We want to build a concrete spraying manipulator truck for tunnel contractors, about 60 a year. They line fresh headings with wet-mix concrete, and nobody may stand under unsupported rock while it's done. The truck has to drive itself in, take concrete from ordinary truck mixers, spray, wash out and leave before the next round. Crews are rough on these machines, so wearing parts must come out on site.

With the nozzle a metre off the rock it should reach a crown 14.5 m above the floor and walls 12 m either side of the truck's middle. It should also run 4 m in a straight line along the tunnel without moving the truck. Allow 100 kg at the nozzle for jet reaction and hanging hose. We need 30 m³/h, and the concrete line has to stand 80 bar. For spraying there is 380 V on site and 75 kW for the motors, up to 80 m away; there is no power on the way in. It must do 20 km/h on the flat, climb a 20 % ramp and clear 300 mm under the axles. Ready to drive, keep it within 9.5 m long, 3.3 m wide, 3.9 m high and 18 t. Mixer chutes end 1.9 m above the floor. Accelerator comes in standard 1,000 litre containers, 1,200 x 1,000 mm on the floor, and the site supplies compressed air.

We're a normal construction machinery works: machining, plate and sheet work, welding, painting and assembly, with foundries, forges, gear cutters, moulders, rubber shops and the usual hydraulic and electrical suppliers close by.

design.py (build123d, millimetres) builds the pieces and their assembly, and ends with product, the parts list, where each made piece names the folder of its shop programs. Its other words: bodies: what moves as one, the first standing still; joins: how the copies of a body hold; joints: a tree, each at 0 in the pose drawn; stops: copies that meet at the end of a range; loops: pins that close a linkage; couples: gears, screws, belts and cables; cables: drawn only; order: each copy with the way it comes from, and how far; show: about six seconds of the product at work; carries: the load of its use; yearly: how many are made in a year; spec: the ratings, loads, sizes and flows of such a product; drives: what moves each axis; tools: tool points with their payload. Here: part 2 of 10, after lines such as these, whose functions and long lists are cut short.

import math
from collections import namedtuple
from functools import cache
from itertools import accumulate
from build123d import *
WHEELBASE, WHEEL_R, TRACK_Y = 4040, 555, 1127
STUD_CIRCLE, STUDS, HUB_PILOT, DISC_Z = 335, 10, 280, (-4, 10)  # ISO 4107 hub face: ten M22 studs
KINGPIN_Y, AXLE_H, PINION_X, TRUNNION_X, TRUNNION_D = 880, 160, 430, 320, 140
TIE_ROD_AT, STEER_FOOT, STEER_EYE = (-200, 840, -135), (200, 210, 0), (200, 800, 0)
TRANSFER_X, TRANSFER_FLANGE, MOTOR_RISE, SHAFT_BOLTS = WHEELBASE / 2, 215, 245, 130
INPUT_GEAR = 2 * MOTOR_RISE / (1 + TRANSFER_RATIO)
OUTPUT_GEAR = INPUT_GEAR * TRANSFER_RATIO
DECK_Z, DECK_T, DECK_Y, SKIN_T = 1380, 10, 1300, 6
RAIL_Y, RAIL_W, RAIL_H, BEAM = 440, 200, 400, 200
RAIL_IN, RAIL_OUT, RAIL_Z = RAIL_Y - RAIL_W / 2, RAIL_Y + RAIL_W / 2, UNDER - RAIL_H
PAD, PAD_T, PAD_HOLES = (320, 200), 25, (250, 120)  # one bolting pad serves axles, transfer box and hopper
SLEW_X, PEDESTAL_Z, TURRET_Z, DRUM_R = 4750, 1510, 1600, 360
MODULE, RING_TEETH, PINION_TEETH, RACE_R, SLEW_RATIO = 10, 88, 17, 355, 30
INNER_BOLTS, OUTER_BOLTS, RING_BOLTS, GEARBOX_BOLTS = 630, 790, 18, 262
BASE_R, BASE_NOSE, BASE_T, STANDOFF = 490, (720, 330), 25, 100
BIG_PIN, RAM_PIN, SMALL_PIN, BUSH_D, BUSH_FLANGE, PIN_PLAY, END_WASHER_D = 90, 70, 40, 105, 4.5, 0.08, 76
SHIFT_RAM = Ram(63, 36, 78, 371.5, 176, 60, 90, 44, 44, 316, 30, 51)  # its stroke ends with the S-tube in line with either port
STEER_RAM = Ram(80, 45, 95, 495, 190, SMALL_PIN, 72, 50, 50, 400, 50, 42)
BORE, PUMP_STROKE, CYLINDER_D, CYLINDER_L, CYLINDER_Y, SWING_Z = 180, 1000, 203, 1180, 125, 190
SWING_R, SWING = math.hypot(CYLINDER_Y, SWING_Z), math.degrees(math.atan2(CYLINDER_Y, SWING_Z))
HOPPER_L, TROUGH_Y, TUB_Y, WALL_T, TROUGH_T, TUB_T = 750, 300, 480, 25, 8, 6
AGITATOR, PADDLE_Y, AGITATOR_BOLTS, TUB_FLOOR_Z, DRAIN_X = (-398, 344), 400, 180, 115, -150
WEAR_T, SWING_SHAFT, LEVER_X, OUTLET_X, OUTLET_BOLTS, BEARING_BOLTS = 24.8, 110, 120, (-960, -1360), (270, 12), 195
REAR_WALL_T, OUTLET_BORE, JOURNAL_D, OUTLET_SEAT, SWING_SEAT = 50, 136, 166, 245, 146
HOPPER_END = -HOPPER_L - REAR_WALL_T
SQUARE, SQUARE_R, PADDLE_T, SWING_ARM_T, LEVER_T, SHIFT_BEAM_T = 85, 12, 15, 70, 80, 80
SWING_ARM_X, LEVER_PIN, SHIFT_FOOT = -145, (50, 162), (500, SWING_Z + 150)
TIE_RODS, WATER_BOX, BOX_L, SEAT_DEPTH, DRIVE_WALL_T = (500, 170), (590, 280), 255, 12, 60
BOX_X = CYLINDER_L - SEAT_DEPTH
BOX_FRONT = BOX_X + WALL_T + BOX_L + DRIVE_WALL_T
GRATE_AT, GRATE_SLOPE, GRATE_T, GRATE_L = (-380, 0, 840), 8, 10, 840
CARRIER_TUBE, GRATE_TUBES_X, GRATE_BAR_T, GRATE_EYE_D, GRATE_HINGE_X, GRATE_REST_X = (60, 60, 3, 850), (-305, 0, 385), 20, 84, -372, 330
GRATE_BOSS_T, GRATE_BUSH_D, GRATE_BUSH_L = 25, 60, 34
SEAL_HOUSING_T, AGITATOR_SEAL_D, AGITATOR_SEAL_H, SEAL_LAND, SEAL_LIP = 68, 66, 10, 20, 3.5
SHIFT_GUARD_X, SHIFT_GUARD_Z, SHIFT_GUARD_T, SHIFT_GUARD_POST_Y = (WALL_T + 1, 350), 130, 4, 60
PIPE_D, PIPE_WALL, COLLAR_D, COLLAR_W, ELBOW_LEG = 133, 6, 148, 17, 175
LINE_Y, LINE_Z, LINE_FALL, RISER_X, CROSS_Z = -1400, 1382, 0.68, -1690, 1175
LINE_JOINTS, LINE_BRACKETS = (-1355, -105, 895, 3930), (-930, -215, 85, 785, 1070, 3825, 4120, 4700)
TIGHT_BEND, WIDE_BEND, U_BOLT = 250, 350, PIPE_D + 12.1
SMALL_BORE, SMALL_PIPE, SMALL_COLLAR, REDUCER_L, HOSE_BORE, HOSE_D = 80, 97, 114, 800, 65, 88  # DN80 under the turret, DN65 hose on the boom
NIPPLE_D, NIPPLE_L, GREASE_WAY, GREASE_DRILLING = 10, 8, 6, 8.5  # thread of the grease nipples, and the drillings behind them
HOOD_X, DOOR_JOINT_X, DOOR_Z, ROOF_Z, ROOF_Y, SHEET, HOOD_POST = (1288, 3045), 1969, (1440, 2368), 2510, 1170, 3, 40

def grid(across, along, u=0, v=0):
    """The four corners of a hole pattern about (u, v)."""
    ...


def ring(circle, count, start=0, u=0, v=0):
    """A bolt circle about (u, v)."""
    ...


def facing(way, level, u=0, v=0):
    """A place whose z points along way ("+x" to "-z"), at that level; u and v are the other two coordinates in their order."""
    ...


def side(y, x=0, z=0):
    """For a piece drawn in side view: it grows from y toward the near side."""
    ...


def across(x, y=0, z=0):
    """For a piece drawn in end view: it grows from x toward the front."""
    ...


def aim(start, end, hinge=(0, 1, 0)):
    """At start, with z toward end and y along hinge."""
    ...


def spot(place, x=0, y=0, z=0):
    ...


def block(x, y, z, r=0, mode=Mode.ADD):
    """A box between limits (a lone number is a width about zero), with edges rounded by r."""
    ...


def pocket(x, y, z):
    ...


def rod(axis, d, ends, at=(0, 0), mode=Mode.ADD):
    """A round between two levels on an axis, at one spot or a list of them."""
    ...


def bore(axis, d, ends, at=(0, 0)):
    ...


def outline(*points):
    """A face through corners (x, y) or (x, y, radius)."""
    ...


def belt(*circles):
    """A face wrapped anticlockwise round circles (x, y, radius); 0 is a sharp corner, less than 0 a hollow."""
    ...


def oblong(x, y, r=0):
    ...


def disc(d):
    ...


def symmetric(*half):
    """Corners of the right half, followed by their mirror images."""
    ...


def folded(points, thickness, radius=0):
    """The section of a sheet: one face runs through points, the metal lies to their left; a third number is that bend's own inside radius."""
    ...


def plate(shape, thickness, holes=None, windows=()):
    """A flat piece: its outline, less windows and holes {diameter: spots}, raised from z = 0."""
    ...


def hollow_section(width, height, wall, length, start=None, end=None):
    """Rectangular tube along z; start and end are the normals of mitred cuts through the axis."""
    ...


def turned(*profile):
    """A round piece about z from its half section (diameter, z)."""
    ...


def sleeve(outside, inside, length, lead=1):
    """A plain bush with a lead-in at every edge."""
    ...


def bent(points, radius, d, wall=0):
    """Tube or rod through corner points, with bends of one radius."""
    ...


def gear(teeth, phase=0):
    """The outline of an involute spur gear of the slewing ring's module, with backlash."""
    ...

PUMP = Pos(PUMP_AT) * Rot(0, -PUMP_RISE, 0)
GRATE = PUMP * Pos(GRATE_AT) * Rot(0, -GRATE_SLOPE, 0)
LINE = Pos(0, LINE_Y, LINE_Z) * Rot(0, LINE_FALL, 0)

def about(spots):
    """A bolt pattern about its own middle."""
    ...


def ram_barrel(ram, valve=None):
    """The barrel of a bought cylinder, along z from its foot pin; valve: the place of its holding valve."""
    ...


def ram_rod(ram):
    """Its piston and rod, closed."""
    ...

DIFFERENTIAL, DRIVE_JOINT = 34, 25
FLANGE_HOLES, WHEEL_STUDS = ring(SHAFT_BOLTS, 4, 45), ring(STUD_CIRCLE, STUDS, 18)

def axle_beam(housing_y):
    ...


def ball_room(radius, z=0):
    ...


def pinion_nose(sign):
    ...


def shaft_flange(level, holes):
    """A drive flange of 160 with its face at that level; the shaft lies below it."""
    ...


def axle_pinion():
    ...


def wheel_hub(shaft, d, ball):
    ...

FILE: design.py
def make_front_axle_housing():
    with BuildPart() as axle:
        axle_beam(KINGPIN_Y - 110)
        pinion_nose(-1)
        pinion_nose(1)
        for s in (-1, 1):
            block(110, (s * 700, s * KINGPIN_Y), 190)
            rod("z", 110, 190, (0, s * KINGPIN_Y))
            rod("z", 59.9, 290, (0, s * KINGPIN_Y))
        block((60, STEER_FOOT[0] + 35), (STEER_FOOT[1] - 35, STEER_FOOT[1] + 35), (-56, -26))
        rod("z", SMALL_PIN, (-26, 26), STEER_FOOT[:2])
        rod("z", 60, (26, 34), STEER_FOOT[:2])
        bore("x", 70.1, (0, -PINION_X))
        bore("y", 50.2, 2 * KINGPIN_Y)
        pocket(*[2 * DIFFERENTIAL + 4] * 3)
        for s in (-1, 1):
            pocket(120, (s * (KINGPIN_Y - 30), s * (KINGPIN_Y + 60)), 56)
    return axle.part


def make_front_half_shaft():
    with BuildPart() as shaft:
        rod("z", 50, (20, KINGPIN_Y - 32))
        rod("z", 26, (20, KINGPIN_Y))
        with Locations((0, 0, KINGPIN_Y)):
            Sphere(DRIVE_JOINT)
        ball_room(DIFFERENTIAL)
    return shaft.part


def make_front_axle_pinion():
    return axle_pinion()


def make_trunnion_block():
    top = RAIL_Z - BEAM - PAD_T - WHEEL_R
    with BuildPart() as trunnion:
        rod("x", 190, 120)
        block(120, 170, (0, top))
        block(PAD[1] - 30, PAD[0], (top - PAD_T, top))
        bore("x", TRUNNION_D, 120)
        bore("z", 22, (100, top), grid(*PAD_HOLES[::-1]))
    return trunnion.part


def knuckle(s, steered=False):
    """A steering knuckle about its kingpin; s is the side that it points to."""
    out, arm_y = TRACK_Y - KINGPIN_Y, s * (TIE_ROD_AT[1] - KINGPIN_Y)
    with BuildPart() as piece:
        rod("y", 300, (s * 72, s * (out - 150.2)))
        rod("y", 119.9, (s * 72, s * (out - 50)))
        for z in ((95.2, 135), (-95.2, -120)):
            rod("z", 110, z)
            block(110, (0, s * 80), z)
        block((TIE_ROD_AT[0] - 30, 0), (arm_y - 30, arm_y + 30), (-96, -116))
        with Locations((TIE_ROD_AT[0], arm_y, TIE_ROD_AT[2])):
            add(turned((0, -28), (56, -28), (56, -17.6), (30, -17.6), (30, 17.6), (56, 17.6), (56, 25), (0, 25)))
        if steered:
            eye = (STEER_EYE[0], STEER_EYE[1] - KINGPIN_Y)
            extrude(Pos(0, 0, 100) * belt((0, 0, 50), (*eye, 36)), 30)
            rod("z", 60, (26, 100), eye)
            rod("z", SMALL_PIN, (-26, 26), eye)
            rod("z", 60, (-34, -26), eye)
        bore("z", 60, 300)
        bore("y", 40.2, 2 * out)
    return piece.part


def make_near_knuckle():
    return knuckle(-1)


def make_far_knuckle():
    return knuckle(1, steered=True)


def make_front_hub():
    return wheel_hub(TRACK_Y - KINGPIN_Y, 40, DRIVE_JOINT)


def make_tie_rod():
    eyes = [(0, s * TIE_ROD_AT[1]) for s in (-1, 1)]
    with BuildPart() as tie:
        rod("y", 34, 2 * TIE_ROD_AT[1])
        rod("z", 62, 35, eyes)
        bore("z", 30.1, 40, eyes)
    return tie.part


def make_steering_cylinder_barrel():
    return ram_barrel(STEER_RAM)


def make_steering_cylinder_rod():
    return ram_rod(STEER_RAM)


def make_tyre():
    lugs = 28
    half = [(490, 0), (490, 105, 40), (415, 132, 70), (300, 84, 30), (254, 84), (254, 108), (300, 108), (410, 166, 190), (WHEEL_R - 8, 138, 28), (WHEEL_R, 55)]
    with BuildPart() as tyre:
        with BuildSketch(Plane.XZ):
            add(outline(*half[1:], *[(r, -z, *rest) for r, z, *rest in half[:0:-1]]))
        revolve(axis=Axis.Z)
        for s, start in ((1, 180 / lugs), (-1, 180 / lugs)):
            groove = Plane.XZ.offset(-14) * outline((WHEEL_R + 5, s * 25), (WHEEL_R - 24, s * 35), (WHEEL_R - 30, s * 125), (WHEEL_R - 85, s * 160), (WHEEL_R + 5, s * 160))
            with PolarLocations(0, lugs, start):
                add(Solid.extrude(groove, (0, -28, 0)), mode=Mode.SUBTRACT)
    return tyre.part


def make_rim():
    inside = HUB_PILOT + 1
    with BuildPart() as rim:
        add(turned((inside, DISC_Z[0]), (430, DISC_Z[0]), (490, -30), (490, -122), (600, -122), (600, -108), (508, -108), (508, 108), (596, 108), (602, 140, 8), (560, 136), (540, 124), (520, 134), (476, 130, 8), (476, 100), (490, 90), (490, -12), (436, DISC_Z[1]), (inside, DISC_Z[1])))
        bore("z", 26, 40, WHEEL_STUDS)
    return rim.part


def hexagon(flats, ends):
    with BuildSketch(Plane.XY.offset(ends[0])) as sketch:
        RegularPolygon(flats / 2, 6, major_radius=False)
    extrude(sketch.sketch, ends[1] - ends[0])


def make_wheel_nut():
    with BuildPart() as nut:
        rod("z", 44, (0, 6))
        hexagon(32, (6, 27))
        bore("z", 22, (0, 27))
    return nut.part


def make_transfer_box_case():
    top = RAIL_Z - PAD_T - WHEEL_R
    with BuildPart() as case:
        extrude(Plane.YZ.offset(-150) * belt((0, 0, 130), (0, MOTOR_RISE, 140)), 300)
        rod("x", 332, 210)
        rod("x", 150, 2 * TRANSFER_FLANGE - 70)
        block(PAD[0], 2 * RAIL_OUT, (top - PAD_T, top))
        for s in (-1, 1):
            bore("z", 22, (top - PAD_T, top), grid(*PAD_HOLES, 0, s * RAIL_Y))
        bore("x", 70.1, 2 * TRANSFER_FLANGE)
        bore("x", 100, (-30, 150), (0, MOTOR_RISE))
        bore("x", OUTPUT_GEAR + 6, 44)
        bore("x", INPUT_GEAR + 6, 44, (0, MOTOR_RISE))
    return case.part


def make_transfer_box_shaft():
    with BuildPart() as shaft:
        rod("z", 70, 2 * TRANSFER_FLANGE)
        rod("z", OUTPUT_GEAR - 0.1, 40)
        shaft_flange(TRANSFER_FLANGE, 12)
        shaft_flange(18 - TRANSFER_FLANGE, 12)
    return shaft.part


def make_travel_motor_case():
    with BuildPart() as case:
        block(186, 186, (0, 20))
        rod("z", 99.9, (-12, 0))
        rod("z", 160, (20, 260))
        block(170, 170, (260, 350), r=12)
        rod("x", 50, 220, (0, 305))
        rod("z", 26, (20, 30), ring(200, 4, 45))
        bore("z", 45.1, (-12, 100))
        bore("z", 130, (100, 240))
    return case.part


def make_travel_motor_shaft():
    with BuildPart() as shaft:
        rod("z", 45, (-150, 100.2))
        rod("z", INPUT_GEAR - 0.1, (-170, -130))
        rod("z", 128, (100.2, 239.8))
        bore("z", 25, (100.2, 200), ring(86, 7))  # cylinder barrel
    return shaft.part


def make_propeller_shaft():
    length = TRANSFER_X - TRANSFER_FLANGE - PINION_X
    with BuildPart() as shaft:
        rod("z", 90, (0, length))
        for z in (95, length - 95):
            rod("x", 50, 135, (0, z))
            rod("y", 50, 135, (0, z))
        shaft_flange(18, 13.5)
        shaft_flange(length, 13.5)
    return shaft.part


# ---------------------------------------------------------------- Hopper: a weldment
WEAR_BOLTS = [(s * y, z) for s in (-1, 1) for y, z in ((255, 0), (CYLINDER_Y, -130), (190, 112))]
CYLINDERS = [(s * CYLINDER_Y, 0) for s in (-1, 1)]
BELLY = [(0, -180), (-330, -180), (-746.2, 43)]
TUB_FLOOR = [(-8, 561.5), (-265.8, TUB_FLOOR_Z), (-HOPPER_L, TUB_FLOOR_Z)]
DRAIN_BOLTS, DRAIN_Z = ring(186, 2, 90), BELLY[0][1] - TROUGH_T - 15
TAIL_ARM_X, TAIL_ARMS = (-1045, -575), [(s * (TUB_Y + TUB_T + 50), 262) for s in (-1, 1)]
TUB_R = AGITATOR[1] - TUB_FLOOR_Z
UNDER_FLOOR = [(-261.2, TUB_FLOOR_Z - TROUGH_T, TUB_R + TROUGH_T), (0, 559.3)]


def make_hopper_front_wall():
    edge = TROUGH_Y + TROUGH_T
    shape = outline(*symmetric((edge, -195), (edge, 215), (580, 250, 20), (580, 420, 20), (TUB_Y, 470), (TUB_Y, 620)))
    return plate(shape, WALL_T, {CYLINDER_D + 0.6: CYLINDERS, SWING_SEAT: [(0, SWING_Z)], 12: ring(BEARING_BOLTS, 4, 45, 0, SWING_Z), 24: grid(*TIE_RODS), 17.5: WEAR_BOLTS})


def make_hopper_rear_wall():
    # Takes the line's thrust of 173 kN; its seat is bored in line with the front wall's after welding
    edge = TROUGH_Y + TROUGH_T
    shape = outline(*symmetric((edge, 22), (edge, TUB_FLOOR_Z - TROUGH_T), (TUB_Y, TUB_FLOOR_Z - TROUGH_T), (TUB_Y, 430)))
    return plate(shape, REAR_WALL_T, {OUTLET_SEAT: [(0, SWING_Z)], 12: ring(*OUTLET_BOLTS, 0, 0, SWING_Z)})


def make_trough_side():
    return plate(outline((0, -195), (-334, -195, 215), (-HOPPER_L, 28), (-HOPPER_L, TUB_FLOOR_Z - TROUGH_T), *UNDER_FLOOR), TROUGH_T)


def make_belly():
    with BuildPart() as belly:
        extrude(folded(BELLY, TROUGH_T, 200), 2 * TROUGH_Y)
        bore("y", 140, (-200, -170), (DRAIN_X, TROUGH_Y))
    return belly.part


def make_tub_floor():
    with BuildPart() as floor:
        extrude(folded(TUB_FLOOR, TROUGH_T, TUB_R), TUB_Y - TROUGH_Y)
    return floor.part


def make_tub_side():
    shape = outline((HOPPER_END, TUB_FLOOR_Z - TROUGH_T), *UNDER_FLOOR, (175, 716), (188, 1078), (150, 1180, 30), (100, 1180, 30), (-105, 925, 180), (-500, 849, 900), (-850, 811), (-826, 437), (HOPPER_END, 330))
    bolts = [spot(Pos(GRATE_AT) * Rot(0, -GRATE_SLOPE, 0), x, 0, z) for x, z in (GRATE_HINGE, GRATE_REST)]
    return plate(shape, TUB_T, {AGITATOR_SEAL_D + 4: [AGITATOR], 22: [(p.X, p.Z) for p in bolts]})


TUB_BACK = [(-760, 431.2), (-836, 806)]
TUB_BACK_STOP = aim(*[(x, 400, z) for x, z in TUB_BACK]) * facing("-x", 0, 0, 260)  # for a stop button


def make_tub_back():
    with BuildPart() as back:
        add(plate(folded(TUB_BACK, TUB_T), 2 * TUB_Y))
        with Locations(side(TUB_Y).inverse() * TUB_BACK_STOP):
            Cylinder(5.5, 20, mode=Mode.SUBTRACT)
    return back.part


SPLASH = [(14, 620), (138, 1150)]
GRATE_SWITCH = aim(*[(x, 300, z) for x, z in SPLASH]) * facing("+x", 0, 0, 246)  # looks at the grate's front tube


def make_splash_plate():
    with BuildPart() as splash:
        add(plate(folded(SPLASH, TUB_T), 2 * TUB_Y))
        with Locations(side(TUB_Y).inverse() * GRATE_SWITCH):
            Cylinder(9, 20, mode=Mode.SUBTRACT)
    return splash.part


def make_safety_switch():
    with BuildPart() as switch:
        rod("z", 18, (-29, 0))
        hexagon(24, (0, 5))
        rod("z", 16, (5, 45))
    return switch.part


def make_agitator_pad():
    return plate(disc(220), 20, {100: [(0, 0)], 12: ring(AGITATOR_BOLTS, 4, 45)})


def make_drain_ring():
    return plate(disc(230), 15, {140: [(0, 0)], 12: DRAIN_BOLTS})


def make_drain_door():
    # Swings aside on one bolt when the other is out
    return plate(belt((0, 0, 115), (-190, 60, -42), (-480, 0, 22), (-190, -60, -42)), 12, {13.5: DRAIN_BOLTS})


def make_hopper_lug():
    return plate(oblong(PAD[0], (TROUGH_Y + TROUGH_T - RAIL_Y, PAD[1] / 2), 6), PAD_T, {22: grid(*PAD_HOLES)})


# The grate floats on four rubber bushes; it swings about the rear pair, up and back past centre onto the tub's back wall
VIBRATOR_FEET, GRATE_HINGE = grid(210, 150, 170), (GRATE_HINGE_X, -GRATE_EYE_D / 2)
GRATE_AXIS, GRATE_DEPTH = GRATE * Pos(GRATE_HINGE[0], 0, GRATE_HINGE[1]), CARRIER_TUBE[1]
GRATE_REST = (GRATE_REST_X, -GRATE_DEPTH - GRATE_BUSH_D / 2)  # the bolts at hinge and rest go in from outside the tub
TUB_LIP = spot(GRATE_AXIS.inverse() * PUMP, TUB_BACK[1][0], 0, TUB_BACK[1][1])
GRATE_OPEN = round(math.degrees(math.atan2(TUB_LIP.Z, TUB_LIP.X) - math.asin((GRATE_T - GRATE_HINGE[1]) / TUB_LIP.length)), 1)


def make_grate():
    rows = (-400, -340), (-275, -30), (30, 355)
    bars = [oblong(x, (y - 24, y + 24), 8) for y in range(-384, 385, 64) for x in rows if x[0] < 0 or abs(y) > 100]
    bars += [oblong((305, 355), (y - 24, y + 24), 8) for y in (-64, 0, 64)]
    return plate(oblong(GRATE_L, 2 * TUB_Y - 16, 15), GRATE_T, {12: VIBRATOR_FEET}, bars)


def make_grate_bar():
    (x, z), front = GRATE_HINGE, GRATE_TUBES_X[-1] + CARRIER_TUBE[0] / 2
    return plate(belt((x, z, GRATE_EYE_D / 2), (GRATE_TUBES_X[0] + 60, -GRATE_DEPTH - 200, -200), (front, -GRATE_DEPTH, 0), (front, 0, 0)), GRATE_BAR_T, {GRATE_BUSH_D + 0.5: [GRATE_HINGE]})


def make_carrier_tube():
    # Three span the grate, and one carries the hose along the forearm
    return hollow_section(*CARRIER_TUBE)


def make_grate_bush():
    # A bolt from outside the tub draws the threaded inner sleeve against its boss; the grate's bar turns or rests on the outer one
    bar = TUB_Y - GRATE_BOSS_T - CARRIER_TUBE[3] / 2 - GRATE_BAR_T
    return turned((20, 0), (34, 0), (34, 4), (74, 4), (74, bar - 0.5), (GRATE_BUSH_D, bar - 0.5), (GRATE_BUSH_D, bar + GRATE_BAR_T - 1), (34, bar + GRATE_BAR_T - 1), (34, GRATE_BUSH_L), (20, GRATE_BUSH_L))


def make_grate_boss():
    return plate(disc(50), GRATE_BOSS_T, {22: [(0, 0)]})


def make_vibrator():
    with BuildPart() as vibrator:
        block(240, 180, (0, 13))
        block(80, 120, (0, 80))
        rod("y", 175, 290, (0, 125))
        fillet(vibrator.edges().filter_by(GeomType.CIRCLE).group_by(Axis.Y)[0] + vibrator.edges().filter_by(GeomType.CIRCLE).group_by(Axis.Y)[-1], 40)
        bore("z", 13.5, (0, 13), about(VIBRATOR_FEET))
    return vibrator.part


def make_tail_arm():
    # The lamp's lead enters at the open front end
    with BuildPart() as arm:
        add(hollow_section(100, 100, 5, TAIL_ARM_X[1] - TAIL_ARM_X[0]))
        bore("y", 10, (0, -50), (0, 12))  # drain hole
    return arm.part


def make_tail_arm_cap():
    return plate(oblong(110, 110, 10), 10, {10: [(0, 0)]})


def make_tail_lamp():
    with BuildPart() as lamp:
        rod("z", 105, (0, 32))
        fillet(lamp.edges().sort_by(Axis.Z)[-1], 8)
        rod("z", 10, (-10, 0))
    return lamp.part


def make_outlet_stay():
    # Carries the outlet bend when its coupling is opened for washing
    return plate(outline((0, 20), (-935, 20, 10), (-935, -12, 10), (-855, -12), (-865, -95, 20), (-795, -95, 20), (-790, -12), (-375, -12), (-275, -95, 40), (-135, -25), (0, -40)), 20)


SHIFT_STUD_D, EYE_ROOM = 120, SHIFT_RAM.eye_w + 1.5


SHIFT_BEAM_Y, SHIFT_BEAM_TOP, SHIFT_GUARD_POST_X = SHIFT_FOOT[0] + 70, SHIFT_FOOT[1] + 40, WALL_T + SHIFT_BEAM_T / 2
SHIFT_GUARD_TOP, SHIFT_GUARD_BOLTS = SHIFT_BEAM_TOP + STANDOFF, [(SHIFT_GUARD_POST_X + s * 22, SHIFT_FOOT[1]) for s in (-1, 1)]


def make_shift_beam():
    # Welded across the front wall: ties the feet of both shift cylinders
    y, end = SHIFT_FOOT[0], SHIFT_BEAM_Y
    shape = outline(*symmetric((y - 260, -30, 100), (y - 70, -70, 100), (end, -70, 55), (end, 70, 55), (y - 70, 70, 100), (y - 260, SHIFT_BEAM_TOP - SHIFT_FOOT[1], 100)))
    with BuildPart() as beam:
        add(plate(shape, SHIFT_BEAM_T))
        for s in (-1, 1):
            bore("x", 10, (s * end, s * (end - 20)), [(0, x - WALL_T) for x, _ in SHIFT_GUARD_BOLTS])
    return beam.part


def make_shift_guard():
    # Half of the fixed cover over the shift lever and its cylinders; it has holes for either side
    y, top, length = SHIFT_BEAM_Y + SHIFT_GUARD_T, SHIFT_GUARD_TOP + SHIFT_GUARD_T, SHIFT_GUARD_X[1] - SHIFT_GUARD_X[0]
    either = lambda spots: [(s * (x - sum(SHIFT_GUARD_X) / 2), v) for x, v in spots for s in (-1, 1)]
    with BuildPart() as guard:
        extrude(Plane.YZ * folded([(y, SHIFT_GUARD_Z), (y, top), (1, top)], SHIFT_GUARD_T, 5), length / 2, both=True)
        bore("y", 11, (0, y), either(SHIFT_GUARD_BOLTS))
        bore("z", 11, (SHIFT_GUARD_TOP, top), either([(SHIFT_GUARD_POST_X, SHIFT_GUARD_POST_Y)]))
    return guard.part


def make_shift_stud():
    d, shoulder = SHIFT_RAM.pin - PIN_PLAY, LEVER_X + LEVER_T + 0.5 - WALL_T - SHIFT_BEAM_T
    end = shoulder + EYE_ROOM - 0.5
    with BuildPart() as stud:
        add(turned((0, 0), (SHIFT_STUD_D, 0), (SHIFT_STUD_D, 30), (80, shoulder), (d, shoulder), (d, end - 1), (d - 2, end), (0, end)))
        bore("z", 12, (end - 30, end))
    return stud.part


# ---------------------------------------------------------------- S-tube valve
def make_wear_plate():
    shape = belt((-CYLINDER_Y, 0, 155), (0, SWING_Z - SWING_R, 135), (CYLINDER_Y, 0, 155), (0, SWING_Z, -68))
    return plate(shape, WEAR_T, {BORE: CYLINDERS, 16: WEAR_BOLTS})


RING_SOCKET, RING_SPIGOT, RING_HEAD, INLET_L = 242, 210, 30, 104
SPRING_T, SPRING_FITTED, INLET_X = 20, 17, -WEAR_T - 18
SOCKET_DEPTH = RING_HEAD + SPRING_FITTED + WEAR_T + INLET_X


def make_cutting_ring():
    d = RING_SOCKET - 0.3
    return turned((BORE, 0), (d - 2, 0), (d, 1), (d, RING_HEAD), (RING_SPIGOT, RING_HEAD), (RING_SPIGOT, 68), (RING_SPIGOT - 4, 70), (BORE, 70))


def make_rubber_spring():
    # Shut in on all sides by the cutting ring and the inlet ring's socket, which it fills to 84 %
    return plate(disc(RING_SOCKET + 0.4), SPRING_T, {RING_SPIGOT + 10: [(0, 0)]})


def make_inlet_ring():
    # Its back is bevelled for the butt weld to the tube
    d, guide = RING_SOCKET + 20, RING_SPIGOT + 0.3
    return turned((RING_SOCKET + 2, 0), (d - 2, 0), (d, 1), (d, INLET_L - WELD_BEVEL), (BORE + 3, INLET_L), (BORE, INLET_L), (BORE, 56), (guide, 56), (guide, SOCKET_DEPTH), (RING_SOCKET, SOCKET_DEPTH), (RING_SOCKET, 1))


JOURNAL_X, JOURNAL_L, S_WALL, S_STATIONS, WELD_BEVEL = -625, 120, 15, 12, 16
S_LENGTH = INLET_X - INLET_L - JOURNAL_X


def s_bend(inlet, outlet):
    """A round that tapers along a smooth S, from the inlet ring at the origin back and up to the swing axis."""
    sections = []
    for k in range(S_STATIONS + 1):
        t = k / S_STATIONS
        middle = (-S_LENGTH * t, 0, SWING_R * (1 - math.cos(math.pi * t)) / 2)
        heading = (-S_LENGTH, 0, SWING_R * math.pi / 2 * math.sin(math.pi * t))
        sections.append(Wire.make_circle((inlet + (outlet - inlet) * t) / 2, Plane(middle, (0, 1, 0), heading)))
    return Solid.make_loft(sections)


def make_s_tube():
    with BuildPart() as tube:
        add(s_bend(BORE + 2 * S_WALL, OUTLET_BORE + 2 * S_WALL))
        add(s_bend(BORE, OUTLET_BORE), mode=Mode.SUBTRACT)
    return tube.part


def make_outlet_journal():
    # Hard chromed where it runs in the bush and the seals
    d = JOURNAL_D - 0.3
    return turned((OUTLET_BORE, 0), (d, 0), (d, JOURNAL_L - 2), (d - 4, JOURNAL_L), (OUTLET_BORE, JOURNAL_L))


def make_swing_arm():
    # Its square is drilled and broached after welding, in line with the journal
    with BuildPart() as arm:
        with BuildSketch():
            add(belt((0, 0, SQUARE), (-115, 62 - SWING_R, 0), (115, 62 - SWING_R, 0)))
            with Locations((0, -SWING_R)):
                Circle(RING_SOCKET / 2 + 10.1, mode=Mode.SUBTRACT)
            RectangleRounded(SQUARE, SQUARE, SQUARE_R, mode=Mode.SUBTRACT)
        extrude(amount=SWING_ARM_T)
    return arm.part


# A nut at each end carries the tube's thrust; the front one draws the cutting ring onto the wear plate as they wear, and a second locks it
TAKE_UP, SHAFT_WASHER_T, SHAFT_THREAD, SHAFT_PITCH, SHAFT_NUT, SQUARE_CORNERS = 5, 20, 64, 4, (95, 32), 104
SHAFT_L = LEVER_X + LEVER_T - TAKE_UP - SWING_ARM_X - 1
SHAFT_ENDS = (-1 - SHAFT_WASHER_T - SHAFT_NUT[1] - 6, SHAFT_L + TAKE_UP + SHAFT_WASHER_T + 2 * SHAFT_NUT[1] + 6)
SQUARE_L, SQUARE_FLATS = (SWING_ARM_T - 1, LEVER_T), (SQUARE + 0.04, SQUARE - 0.06)  # drawn tight into the arm, clamped in the lever


def swing_shaft_blank():
    d, relief, (rear, front), run_out = SWING_SHAFT - PIN_PLAY, SHAFT_THREAD - 6, SHAFT_ENDS, 2 * SHAFT_PITCH
    end = lambda s, face, tip, length: [(0, tip), (relief, tip), (SHAFT_THREAD, tip - 3 * s), (SHAFT_THREAD, face + s * run_out), (relief, face + s * run_out), (relief, face), (SQUARE_CORNERS, face), (SQUARE_CORNERS, face - s * length), (d - 2, face - s * length), (d, face - s * (length + 1))]
    return turned(*end(-1, 0, rear, SQUARE_L[0]), *end(1, SHAFT_L, front, SQUARE_L[1])[::-1])


def make_swing_shaft():
    # The squares bear on their flats; the corners are free
    with BuildPart() as shaft:
        add(swing_shaft_blank())
        for flats, length, z in zip(SQUARE_FLATS, SQUARE_L, (0, SHAFT_L - SQUARE_L[1])):
            extrude(Pos(0, 0, z) * (disc(2 * SQUARE) - oblong(flats, flats)), length, mode=Mode.SUBTRACT)
    return shaft.part


def make_shaft_washer():
    return plate(disc(130), SHAFT_WASHER_T, {SHAFT_THREAD + 2: [(0, 0)]})


def make_shaft_nut():
    flats, height = SHAFT_NUT
    with BuildPart() as nut:
        hexagon(flats, (0, height))
        bore("z", SHAFT_THREAD, (0, height))
    return nut.part


SWING_BUSH_D, SWING_HUB, SWING_GREASE_X = SWING_SHAFT + 16, 160, 75


def grease_port(outside, inside, z):
    """A nipple's thread, through the +y side of a hub."""
    bore("y", NIPPLE_D, (inside / 2 - 1, outside / 2), (0, z))


def make_grease_nipple():
    with BuildPart() as nipple:
        rod("z", NIPPLE_D, (-NIPPLE_L + 2, 0))
        hexagon(11, (0, 4))
        rod("z", 6.5, (4, 12))
    return nipple.part


def make_swing_bearing_housing():
    # The seal goes in ahead of the bush, and a lip on the hopper's side keeps it in
    end, pilot, lip = LEVER_X - WALL_T - 5, SWING_SEAT - 0.1, 4.5 - WALL_T
    with BuildPart() as housing:
        add(turned((SWING_BUSH_D, lip), (SWING_SHAFT + 3, lip), (SWING_SHAFT + 3, -WALL_T), (pilot - 2, -WALL_T), (pilot, 1 - WALL_T), (pilot, 0), (230, 0), (230, 20), (SWING_HUB, 20), (SWING_HUB, end), (SWING_BUSH_D + 4, end), (SWING_BUSH_D, end - 2)))
        bore("z", 13.5, (0, 20), ring(BEARING_BOLTS, 4, 45))
        grease_port(SWING_HUB, SWING_BUSH_D, SWING_GREASE_X - WALL_T)
    return housing.part


def greased(bush, bore_d, z):
    """A bush with a grease groove round its bore, fed by a hole in its +y side."""
    with BuildPart() as piece:
        add(bush)
        bore("z", bore_d + 4, (z - 4, z + 4))
        bore("y", GREASE_WAY, (0, bore_d), (0, z))
    return piece.part


def make_swing_bush():
    tight = SWING_BUSH_D + 0.06
    bush = turned((SWING_SHAFT + 2, 4.8), (150, 4.8), (150, 0), (tight, 0), (tight, -98), (SWING_BUSH_D - 2, -100), (SWING_SHAFT, -100), (SWING_SHAFT, 3.8))
    return greased(bush, SWING_SHAFT, SWING_GREASE_X - LEVER_X + 5)


LEVER_HALF, LEVER_FOOT, LEVER_SLIT, PINCH_BOLTS = 78, -81, 8, [(-62, LEVER_T * f) for f in (0.25, 0.75)]


def lever_blank():
    pins = [(s * LEVER_PIN[0], LEVER_PIN[1]) for s in (-1, 1)]
    shape = outline(*symmetric((LEVER_HALF, LEVER_FOOT, 5), (LEVER_HALF, 40, 100), (112, LEVER_PIN[1] + 52, 52)))
    return plate(shape, LEVER_T, {SHIFT_RAM.pin: pins}, [oblong(SQUARE, SQUARE, SQUARE_R)])


def make_shift_lever():
    # Two bolts draw its slit shut on the shaft's square
    with BuildPart() as lever:
        add(lever_blank())
        pocket(LEVER_SLIT, (LEVER_FOOT, 0), (0, LEVER_T))
        bore("x", 17.5, (0, LEVER_HALF), PINCH_BOLTS)
        bore("x", 16, (-45, 0), PINCH_BOLTS)
    return lever.part


def make_lever_pin():
    # Pressed into the lever up to its head
    d, tight, end = SHIFT_RAM.pin - PIN_PLAY, SHIFT_RAM.pin + 0.06, LEVER_T + EYE_ROOM
    with BuildPart() as pin:
        add(turned((0, -8), (68, -8), (70, -7), (70, 0), (tight, 0), (tight, LEVER_T - 2), (d, LEVER_T), (d, end - 1.5), (d - 3, end), (0, end)))
        bore("z", 12, (end - 30, end))
    return pin.part


def make_shift_cylinder_barrel():
    return ram_barrel(SHIFT_RAM)


def make_shift_cylinder_rod():
    return ram_rod(SHIFT_RAM)


OUTLET_BUSH_D, OUTLET_FACE, OUTLET_BUSH_L, BUSH_FLANGE_T, OUTLET_SEAL_H = JOURNAL_D + 16, -136, 62, 16, 11
WIPER_Z = SEAL_LIP + OUTLET_SEAL_H - BUSH_FLANGE_T
OUTLET_BUSH_BOLTS, OUTLET_GREASE = ring(214, 6), (107, -90)  # the drilling's radius, and where it meets the bush


def make_outlet_housing():
    # Grease enters at the flange, outside the hopper; a plug shuts the cross drilling
    # The journal runs on into a recess behind the seal, so that it stays under the lip when the tube is taken up
    end, pipe, pilot = HOPPER_END - OUTLET_X[0], PIPE_D - 2 * PIPE_WALL, OUTLET_SEAT - 0.3
    groove, floor, (r, z) = OUTLET_FACE + OUTLET_BUSH_L + OUTLET_SEAL_H + 2, HOPPER_END - JOURNAL_X + JOURNAL_L + 1, OUTLET_GREASE
    outside = [(pilot - 2, OUTLET_FACE), (pilot, OUTLET_FACE + 1), (pilot, 0), (294, 0), (294, 20), (185, 20), (185, 50), (COLLAR_D + 4, end - 50), (140, end - 50), (140, end - COLLAR_W), (COLLAR_D, end - COLLAR_W), (COLLAR_D, end)]
    with BuildPart() as housing:
        add(turned((OUTLET_BUSH_D + 2, OUTLET_FACE), *outside, (pipe, end), (pipe, end - 30), (OUTLET_BORE, floor), (JOURNAL_D + 4, floor), (JOURNAL_D + 4, groove), (OUTLET_BUSH_D, groove), (OUTLET_BUSH_D, OUTLET_FACE + 1)))
        bore("z", 13.5, (0, 20), ring(*OUTLET_BOLTS))
        bore("z", 12, (OUTLET_FACE, OUTLET_FACE + 24), OUTLET_BUSH_BOLTS)
        grease_port(pilot, OUTLET_BUSH_D, z)
        bore("z", GREASE_DRILLING, (z, 20), (0, r))
        bore("z", NIPPLE_D, (18 - NIPPLE_L, 20), (0, r))
    return housing.part


def make_blanking_plug():
    return turned((0, -NIPPLE_L), (NIPPLE_D, -NIPPLE_L), (NIPPLE_D, 0), (0, 0))


def make_outlet_bush():
    # Its bolted flange bears the seal's thrust, and holds the wiper that keeps the hopper's concrete out; that is folded into a closed groove
    d, lip = OUTLET_BUSH_D - 0.05, OUTLET_BUSH_D - 2 * SEAL_LIP
    profile = [(OUTLET_BUSH_D, WIPER_Z - OUTLET_SEAL_H), (lip, WIPER_Z - OUTLET_SEAL_H), (lip, -BUSH_FLANGE_T), (238, -BUSH_FLANGE_T), (238, 0), (d, 0), (d, OUTLET_BUSH_L - 1), (d - 2, OUTLET_BUSH_L), (JOURNAL_D + 2, OUTLET_BUSH_L), (JOURNAL_D, OUTLET_BUSH_L - 1), (JOURNAL_D, WIPER_Z), (OUTLET_BUSH_D, WIPER_Z)]
    with BuildPart() as bush:
        add(greased(turned(*profile), JOURNAL_D, OUTLET_GREASE[1] - OUTLET_FACE))
        bore("z", 13.5, (-BUSH_FLANGE_T, 0), OUTLET_BUSH_BOLTS)
    return bush.part


def u_cup(shaft, groove, height):
    """A lip seal as fitted: its heel lies on z = 0, the lips open toward the pressure."""
    mean = (shaft + groove) / 2
    return turned((shaft + 0.6, 0), (groove, 0), (groove + 0.6, 0.7 * height), (groove - 2, height), (mean + 3, height), (mean, height / 2), (mean - 3, height), (shaft + 2, height), (shaft - 0.6, 0.7 * height))


def make_swing_seal():
    return u_cup(SWING_SHAFT, SWING_BUSH_D, 10)


def make_outlet_seal():
    return u_cup(JOURNAL_D, OUTLET_BUSH_D, OUTLET_SEAL_H)


# ---------------------------------------------------------------- Agitator
AGITATOR_D, HUB_L, CROSS_PIN = 50, 110, 28


def make_agitator_shaft():
    length = PADDLE_Y + TUB_Y + 60
    with BuildPart() as shaft:
        rod("z", AGITATOR_D - PIN_PLAY, (1, length))
        chamfer(shaft.edges().filter_by(GeomType.CIRCLE), 1)
        bore("x", 12, AGITATOR_D, [(0, CROSS_PIN), (0, 2 * PADDLE_Y - CROSS_PIN), (0, 2 * PADDLE_Y + CROSS_PIN)])
    return shaft.part


def make_paddle_hub():
    with BuildPart() as hub:
        add(sleeve(80, AGITATOR_D, HUB_L))
        bore("x", 11.97, 80, [(0, HUB_L / 2 + s * CROSS_PIN) for s in (-1, 1)])
    return hub.part


def make_paddle():
    return plate(outline(*symmetric((35, 0), (35, 70), (65, 100, 10), (65, 155, 10))), PADDLE_T)


def orbital_motor(flange, bolts, pilot, body, length, shaft, valve=None):
    """The case of a bought orbital oil motor: its flange lies on z = 0, the shaft leaves toward -z."""
    with BuildPart() as case:
        rod("z", flange, (0, 18))
        rod("z", pilot - 0.1, (-12, 0))
        rod("z", body, (18, length))
        rod("z", body + 14, (0.55 * length, 0.8 * length))
        block(56, (0, body / 2 + 14), (30, 0.5 * length), r=4)
        if valve:
            block(*valve, r=12)
        rod("z", 16, (length, length + 7), ring(0.7 * body, 7))
        bore("z", 13.5, (0, 18), ring(bolts, 4, 45))
        bore("z", shaft + 0.1, (-12, 40))
        bore("z", shaft + 20, (40, 0.8 * length))
    return case.part


def orbital_shaft(d, reach, length, pin_z, pin_d):
    with BuildPart() as shaft:
        rod("z", d - PIN_PLAY, (-reach, 41))
        rod("z", d + 19, (40.2, 0.8 * length - 0.2))
        bore("x", pin_d, d, (0, -pin_z))
    return shaft.part


def make_agitator_motor_case():
    return orbital_motor(215, AGITATOR_BOLTS, 100, 130, 210, AGITATOR_D)


def make_agitator_motor_shaft():
    reach = TUB_Y + TUB_T + SEAL_HOUSING_T - PADDLE_Y
    return orbital_shaft(AGITATOR_D, reach - 1, 210, reach - CROSS_PIN, 12)


SEAL_HEELS = [SEAL_LIP + AGITATOR_SEAL_H + k * (SEAL_LAND + AGITATOR_SEAL_H) for k in (0, 1)]
PURGE_Z = SEAL_HEELS[0] + SEAL_LAND / 2


def make_seal_housing():
    # Two seals in closed grooves face the hopper. Grease between them purges the first; what passes the second drops out of the weep hole, short of the motor
    top, floor, lip = SEAL_HOUSING_T, SEAL_HEELS[1] + SEAL_LIP, AGITATOR_SEAL_D - 2 * SEAL_LIP
    with BuildPart() as housing:
        add(turned((lip, 0), (215, 0), (215, top), (102, top), (100, top - 1), (100, floor), (lip, floor), (lip, SEAL_HEELS[1] - 1), (AGITATOR_D + 3, SEAL_HEELS[1] - 1), (AGITATOR_D + 3, SEAL_LIP), (lip, SEAL_LIP)))
        for heel in SEAL_HEELS:
            bore("z", AGITATOR_SEAL_D, (heel - AGITATOR_SEAL_H, heel))
        bore("z", 12, (top - 22, top), ring(AGITATOR_BOLTS, 4, 45))
        bore("y", GREASE_DRILLING, (0, 110), (0, PURGE_Z))
        bore("y", NIPPLE_D, (105.5 - NIPPLE_L, 110), (0, PURGE_Z))
        bore("y", 8, (0, -110), (0, floor + 5))
    return housing.part


def make_agitator_seal():
    return u_cup(AGITATOR_D, AGITATOR_SEAL_D, AGITATOR_SEAL_H - 0.2)


def make_agitator_bearing():
    with BuildPart() as bearing:
        add(turned((AGITATOR_D, -18), (99.9, -18), (99.9, 0), (215, 0), (215, 18), (145, 18), (140, 50, 8), (0, 50), (0, 35), (AGITATOR_D, 35)))
        bore("z", 13.5, (0, 18), ring(AGITATOR_BOLTS, 4, 45))
    return bearing.part


# ---------------------------------------------------------------- Pumping cylinders
O_RING, O_RING_GROOVE = (186, 3), 2.4


def make_delivery_cylinder():
    with BuildPart() as cylinder:
        add(plate(disc(CYLINDER_D), CYLINDER_L, {BORE: [(0, 0)]}))
        with Locations((0, 0, WALL_T)):
            add(plate(disc(CYLINDER_D + 13), 30, {BORE: [(0, 0)]}))  # the tie bars clamp this collar on the hopper's wall
        pocket(2 * BORE, 2 * BORE, (0, 0.1))  # its end stays clear of the wear plate
        with Locations((0, 0, 0), (0, 0, CYLINDER_L - O_RING_GROOVE)):
            add(plate(disc(O_RING[0] + 7), O_RING_GROOVE, {O_RING[0] - 1: [(0, 0)]}), mode=Mode.SUBTRACT)
    return cylinder.part


LID_BOLTS, OVERFLOWS, BOX_DRAIN = grid(BOX_L + WALL_T, 440), [(y, 124) for y in (-270, -40, 40, 270)], (0, -116)


def water_box_wall(thickness, holes):
    with BuildPart() as wall:
        add(plate(oblong(*WATER_BOX, 12), thickness, holes))
        bore("y", 10, (WATER_BOX[1] / 2 - 20, WATER_BOX[1] / 2), [(y, WALL_T / 2) for _, y in LID_BOLTS[:2]])
    return wall.part


def make_water_box_rear_wall():
    with BuildPart() as wall:
        add(water_box_wall(WALL_T, {BORE + 4: CYLINDERS, 26: grid(*TIE_RODS), 6.6: OVERFLOWS, 16: [BOX_DRAIN]}))
        bore("z", CYLINDER_D + 0.3, (0, SEAT_DEPTH), CYLINDERS)
    return wall.part


DRIVE_BOLTS = [spot for y, z in CYLINDERS for spot in ring(166, 4, 45, y, z)]


def make_water_box_front_wall():
    # Takes the full thrust of either drive cylinder; the small hole lets the wash water in
    with BuildPart() as wall:
        add(water_box_wall(DRIVE_WALL_T, {90: CYLINDERS, 14: [(0, 100)], 26: grid(*TIE_RODS)}))
        bore("z", 16, (DRIVE_WALL_T - 32, DRIVE_WALL_T), DRIVE_BOLTS)
    return wall.part


def make_water_box_tray():
    y, z = WATER_BOX[0] / 2 - 6, WATER_BOX[1] / 2
    return plate(folded([(-y, z), (-y, 6 - z), (y, 6 - z), (y, z)], SKIN_T, 9), BOX_L)


def make_water_box_stay():
    # A tie bar runs through it, so that the pumping force passes the tray by
    return plate(disc(51), BOX_L, {26: [(0, 0)]})


def make_drain_plug():
    with BuildPart() as plug:
        rod("z", 16, (-10, 0))
        rod("z", 22, (0, 3))
        hexagon(17, (3, 9))
    return plug.part

SWITCH_IN, SWITCH_L, SWITCH_COLLAR = 40, 95, 88  # each switch ends 4 above the collar that its rod brings back into the water box
STROKE_SWITCHES = [(SWITCH_IN - BOX_L / 2, y) for y, _ in CYLINDERS]


def make_water_box_lid():
    vents = [(x, y) for x in range(-20, 101, 40) for y in range(-180, 181, 40)]
    return plate(oblong(BOX_L + 2 * WALL_T, WATER_BOX[0] - 10, 10), SHEET, {11: LID_BOLTS, 18: STROKE_SWITCHES, 16: vents})


def make_stroke_switch():
    with BuildPart() as switch:
        rod("z", 18, (-SWITCH_L, 0))
        hexagon(24, (0, 5))
        rod("z", 16, (5, 22))
    return switch.part


PISTON_L, PISTON_START, ROD_STUD, PISTON_SPACER_L = 130, 20, 36, 230
ROD_TIP = PISTON_START + PISTON_L + PISTON_SPACER_L - BOX_FRONT


def make_delivery_piston():
    d = BORE - 0.2
    return turned((0, 12), (130, 12), (150, 0), (d, 0), (d, 40), (d - 12, 48), (d - 12, 75), (d, 80), (d, PISTON_L), (ROD_STUD, PISTON_L), (ROD_STUD, 75), (0, 75))


def make_drive_cylinder_barrel():
    with BuildPart() as barrel:
        rod("z", 89.9, (-20, 0))
        rod("z", 200, (0, 22))
        rod("z", 120, (22, PUMP_STROKE + 190))
        for z in (110, PUMP_STROKE + 140):
            block(50, (0, 80), (z - 25, z + 25), r=4)
        bore("z", 63.1, (-20, 80))
        bore("z", 100, (80, 150 + PUMP_STROKE))
        bore("z", 17.5, (0, 22), ring(166, 4, 45))
    return barrel.part


def make_piston_spacer():
    # With it taken out, the rod draws the piston into the water box to be changed
    collar = BOX_X + WALL_T + SWITCH_IN - PUMP_STROKE - PISTON_START - PISTON_L
    with BuildPart() as spacer:
        add(turned((0, -48), (ROD_STUD, -48), (ROD_STUD, 0), (63, 0), (63, PISTON_SPACER_L), (ROD_STUD, PISTON_SPACER_L), (ROD_STUD, PISTON_SPACER_L - 55), (0, PISTON_SPACER_L - 55)))
        rod("z", SWITCH_COLLAR, (collar - 15, collar + 15))
        for s in (-1, 1):
            pocket((s * 27.5, s * 40), 63, (collar + 35, collar + 75))  # spanner flats
    return spacer.part


def make_drive_cylinder_rod():
    return turned((0, ROD_TIP - 48), (ROD_STUD, ROD_TIP - 48), (ROD_STUD, ROD_TIP), (63, ROD_TIP), (63, 80), (99.9, 80), (99.9, 150), (0, 150))


# ---------------------------------------------------------------- Concrete line
def toward(start, end, distance):
    return start + (end - start).normalized() * distance


OUTLET_END, OUTLET_CORNER, RISER_CORNER = spot(PUMP, OUTLET_X[1], 0, SWING_Z), spot(PUMP, OUTLET_X[1] - 840, 0, SWING_Z), spot(LINE, RISER_X)
RISER = toward(OUTLET_CORNER, RISER_CORNER, 1290), toward(OUTLET_CORNER, RISER_CORNER, 2290)
CROSS_CORNER = Vector(SLEW_X + 2 * ELBOW_LEG, 0, CROSS_Z)
FRONT_CORNER = spot(LINE, CROSS_CORNER.X / math.cos(math.radians(LINE_FALL)))
CROSS_END, REDUCER_START = [toward(CROSS_CORNER, FRONT_CORNER, ELBOW_LEG + length) for length in (0, REDUCER_L)]
OUTLET_PATH = [p - OUTLET_END for p in (OUTLET_END, OUTLET_CORNER, RISER[0])]
DECK_PATH = [p - RISER_CORNER for p in (RISER[1], RISER_CORNER, spot(LINE, LINE_JOINTS[0]))]
FRONT_PATH = [p - FRONT_CORNER for p in (spot(LINE, LINE_JOINTS[-1]), FRONT_CORNER, REDUCER_START)]
# Every coupling, with z along the flow and y toward its bolts' lugs
COUPLINGS = [PUMP * facing("-x", x, 0, SWING_Z) for x in OUTLET_X] + [aim(p, RISER_CORNER, (RISER_CORNER - OUTLET_CORNER).cross(Vector(0, 0, 1)).cross(RISER_CORNER - OUTLET_CORNER)) for p in RISER]
COUPLINGS += [LINE * across(x) for x in LINE_JOINTS]
COUPLINGS += [aim(CROSS_END, CROSS_CORNER, (CROSS_CORNER - CROSS_END).cross(Vector(-1, 0, 0))), facing("-x", SLEW_X + ELBOW_LEG, 0, CROSS_Z), Pos(SLEW_X, 0, CROSS_Z + ELBOW_LEG)]
FLIP, HALF_TURN = Rot(180, 0, 0), Rot(0, 0, 180)


def straight_pipe(length):
    return plate(disc(PIPE_D), length, {PIPE_D - 2 * PIPE_WALL: [(0, 0)]})


def make_outlet_pipe():
    return straight_pipe(OUTLET_X[0] - OUTLET_X[1])


def make_outlet_bend():
    return bent(OUTLET_PATH, TIGHT_BEND, PIPE_D, PIPE_WALL)


def make_deck_bend():
    return bent(DECK_PATH, TIGHT_BEND, PIPE_D, PIPE_WALL)


def make_rear_side_pipe():
    return straight_pipe(LINE_JOINTS[1] - LINE_JOINTS[0])


def make_short_side_pipe():
    return straight_pipe(LINE_JOINTS[2] - LINE_JOINTS[1])


def make_long_side_pipe():
    return straight_pipe(LINE_JOINTS[3] - LINE_JOINTS[2])


def make_front_bend():
    return bent(FRONT_PATH, WIDE_BEND, PIPE_D, PIPE_WALL)


def make_pipe_collar():
    return turned((PIPE_D + 0.3, 0), (COLLAR_D - 1, 0), (COLLAR_D, 0.5), (COLLAR_D, COLLAR_W), (140, COLLAR_W), (140, 38), (PIPE_D + 0.3, 38))


def make_reducer():
    # Welded on the front bend; narrows by 3 degrees
    neck = REDUCER_L - 50
    outside = [(PIPE_D, 0), (SMALL_PIPE, neck), (SMALL_PIPE, REDUCER_L - COLLAR_W), (SMALL_COLLAR, REDUCER_L - COLLAR_W), (SMALL_COLLAR, REDUCER_L)]
    return turned((PIPE_D - 2 * PIPE_WALL, 0), *outside, (SMALL_BORE, REDUCER_L), (SMALL_BORE, neck))


def make_pipe_elbow():
    with BuildPart() as elbow:
        add(bent([(ELBOW_LEG, 0, 0), (0, 0, 0), (0, ELBOW_LEG, 0)], 140, SMALL_PIPE, (SMALL_PIPE - SMALL_BORE) / 2))
        for axis in "xy":
            with Locations(facing("-" + axis, ELBOW_LEG)):
                add(plate(disc(SMALL_COLLAR), COLLAR_W, {SMALL_PIPE - 8: [(0, 0)]}))
    return elbow.part


COUPLING_LUG = 30  # from the collar to the bolts


def half_shell(collar):
    lip, lug = collar - 7, collar / 2 + COUPLING_LUG
    with BuildPart() as half:
        add(turned((lip, -26), (collar + 20, -26), (collar + 32, -12), (collar + 32, 12), (collar + 20, 26), (lip, 26), (lip, COLLAR_W + 0.1), (collar, COLLAR_W + 0.1), (collar, -COLLAR_W - 0.1), (lip, -COLLAR_W - 0.1)))
        for s in (-1, 1):
            block(40, (s * (lug - 20), s * lug), 36)
        rod("x", 36, 40, [(s * lug, 0) for s in (-1, 1)])
        bore("x", 13.5, 60, (lug, 0))
        bore("x", 12, 60, (-lug, 0))
        split(bisect_by=Plane.YZ.offset(1.5))
    return half.part


def make_coupling_half():
    return half_shell(COLLAR_D)


def make_small_coupling_half():
    return half_shell(SMALL_COLLAR)


def make_u_bolt():
    with BuildPart() as bolt:
        with BuildLine(Plane.XZ):
            arch = CenterArc((0, 0), U_BOLT / 2, 0, 180)
            for end in (0, 1):
                Line(arch @ end, arch @ end + (0, -95))
        with BuildSketch(Plane((U_BOLT / 2, 0, -95))):
            Circle(6)
        sweep()
    return bolt.part


# ---------------------------------------------------------------- Slew drive: bought units
RING_H, TURRET_BOLTS = 75, ring(OUTER_BOLTS, RING_BOLTS, 10)


def make_slewing_ring_inner():
    d = 2 * RACE_R - 0.2
    with BuildPart() as inner:
        add(turned((560, 0), (d, 0), (d, 30), (d + 30, 45), (d, 60), (d, RING_H), (560, RING_H)))
        bore("z", 22, (0, RING_H), ring(INNER_BOLTS, RING_BOLTS))
    return inner.part


def make_slewing_ring_gear():
    d = 2 * RACE_R
    with BuildPart() as outer:
        extrude(gear(RING_TEETH), -RING_H + 5)
        add(plate(disc(850), 5).moved(Pos(0, 0, -RING_H)))
        add(turned((0, -RING_H), (d, -RING_H), (d, -60), (d + 30, -45), (d, -30), (d, 0), (0, 0)), mode=Mode.SUBTRACT)
        bore("z", 20, (-42, 0), TURRET_BOLTS)
    return outer.part
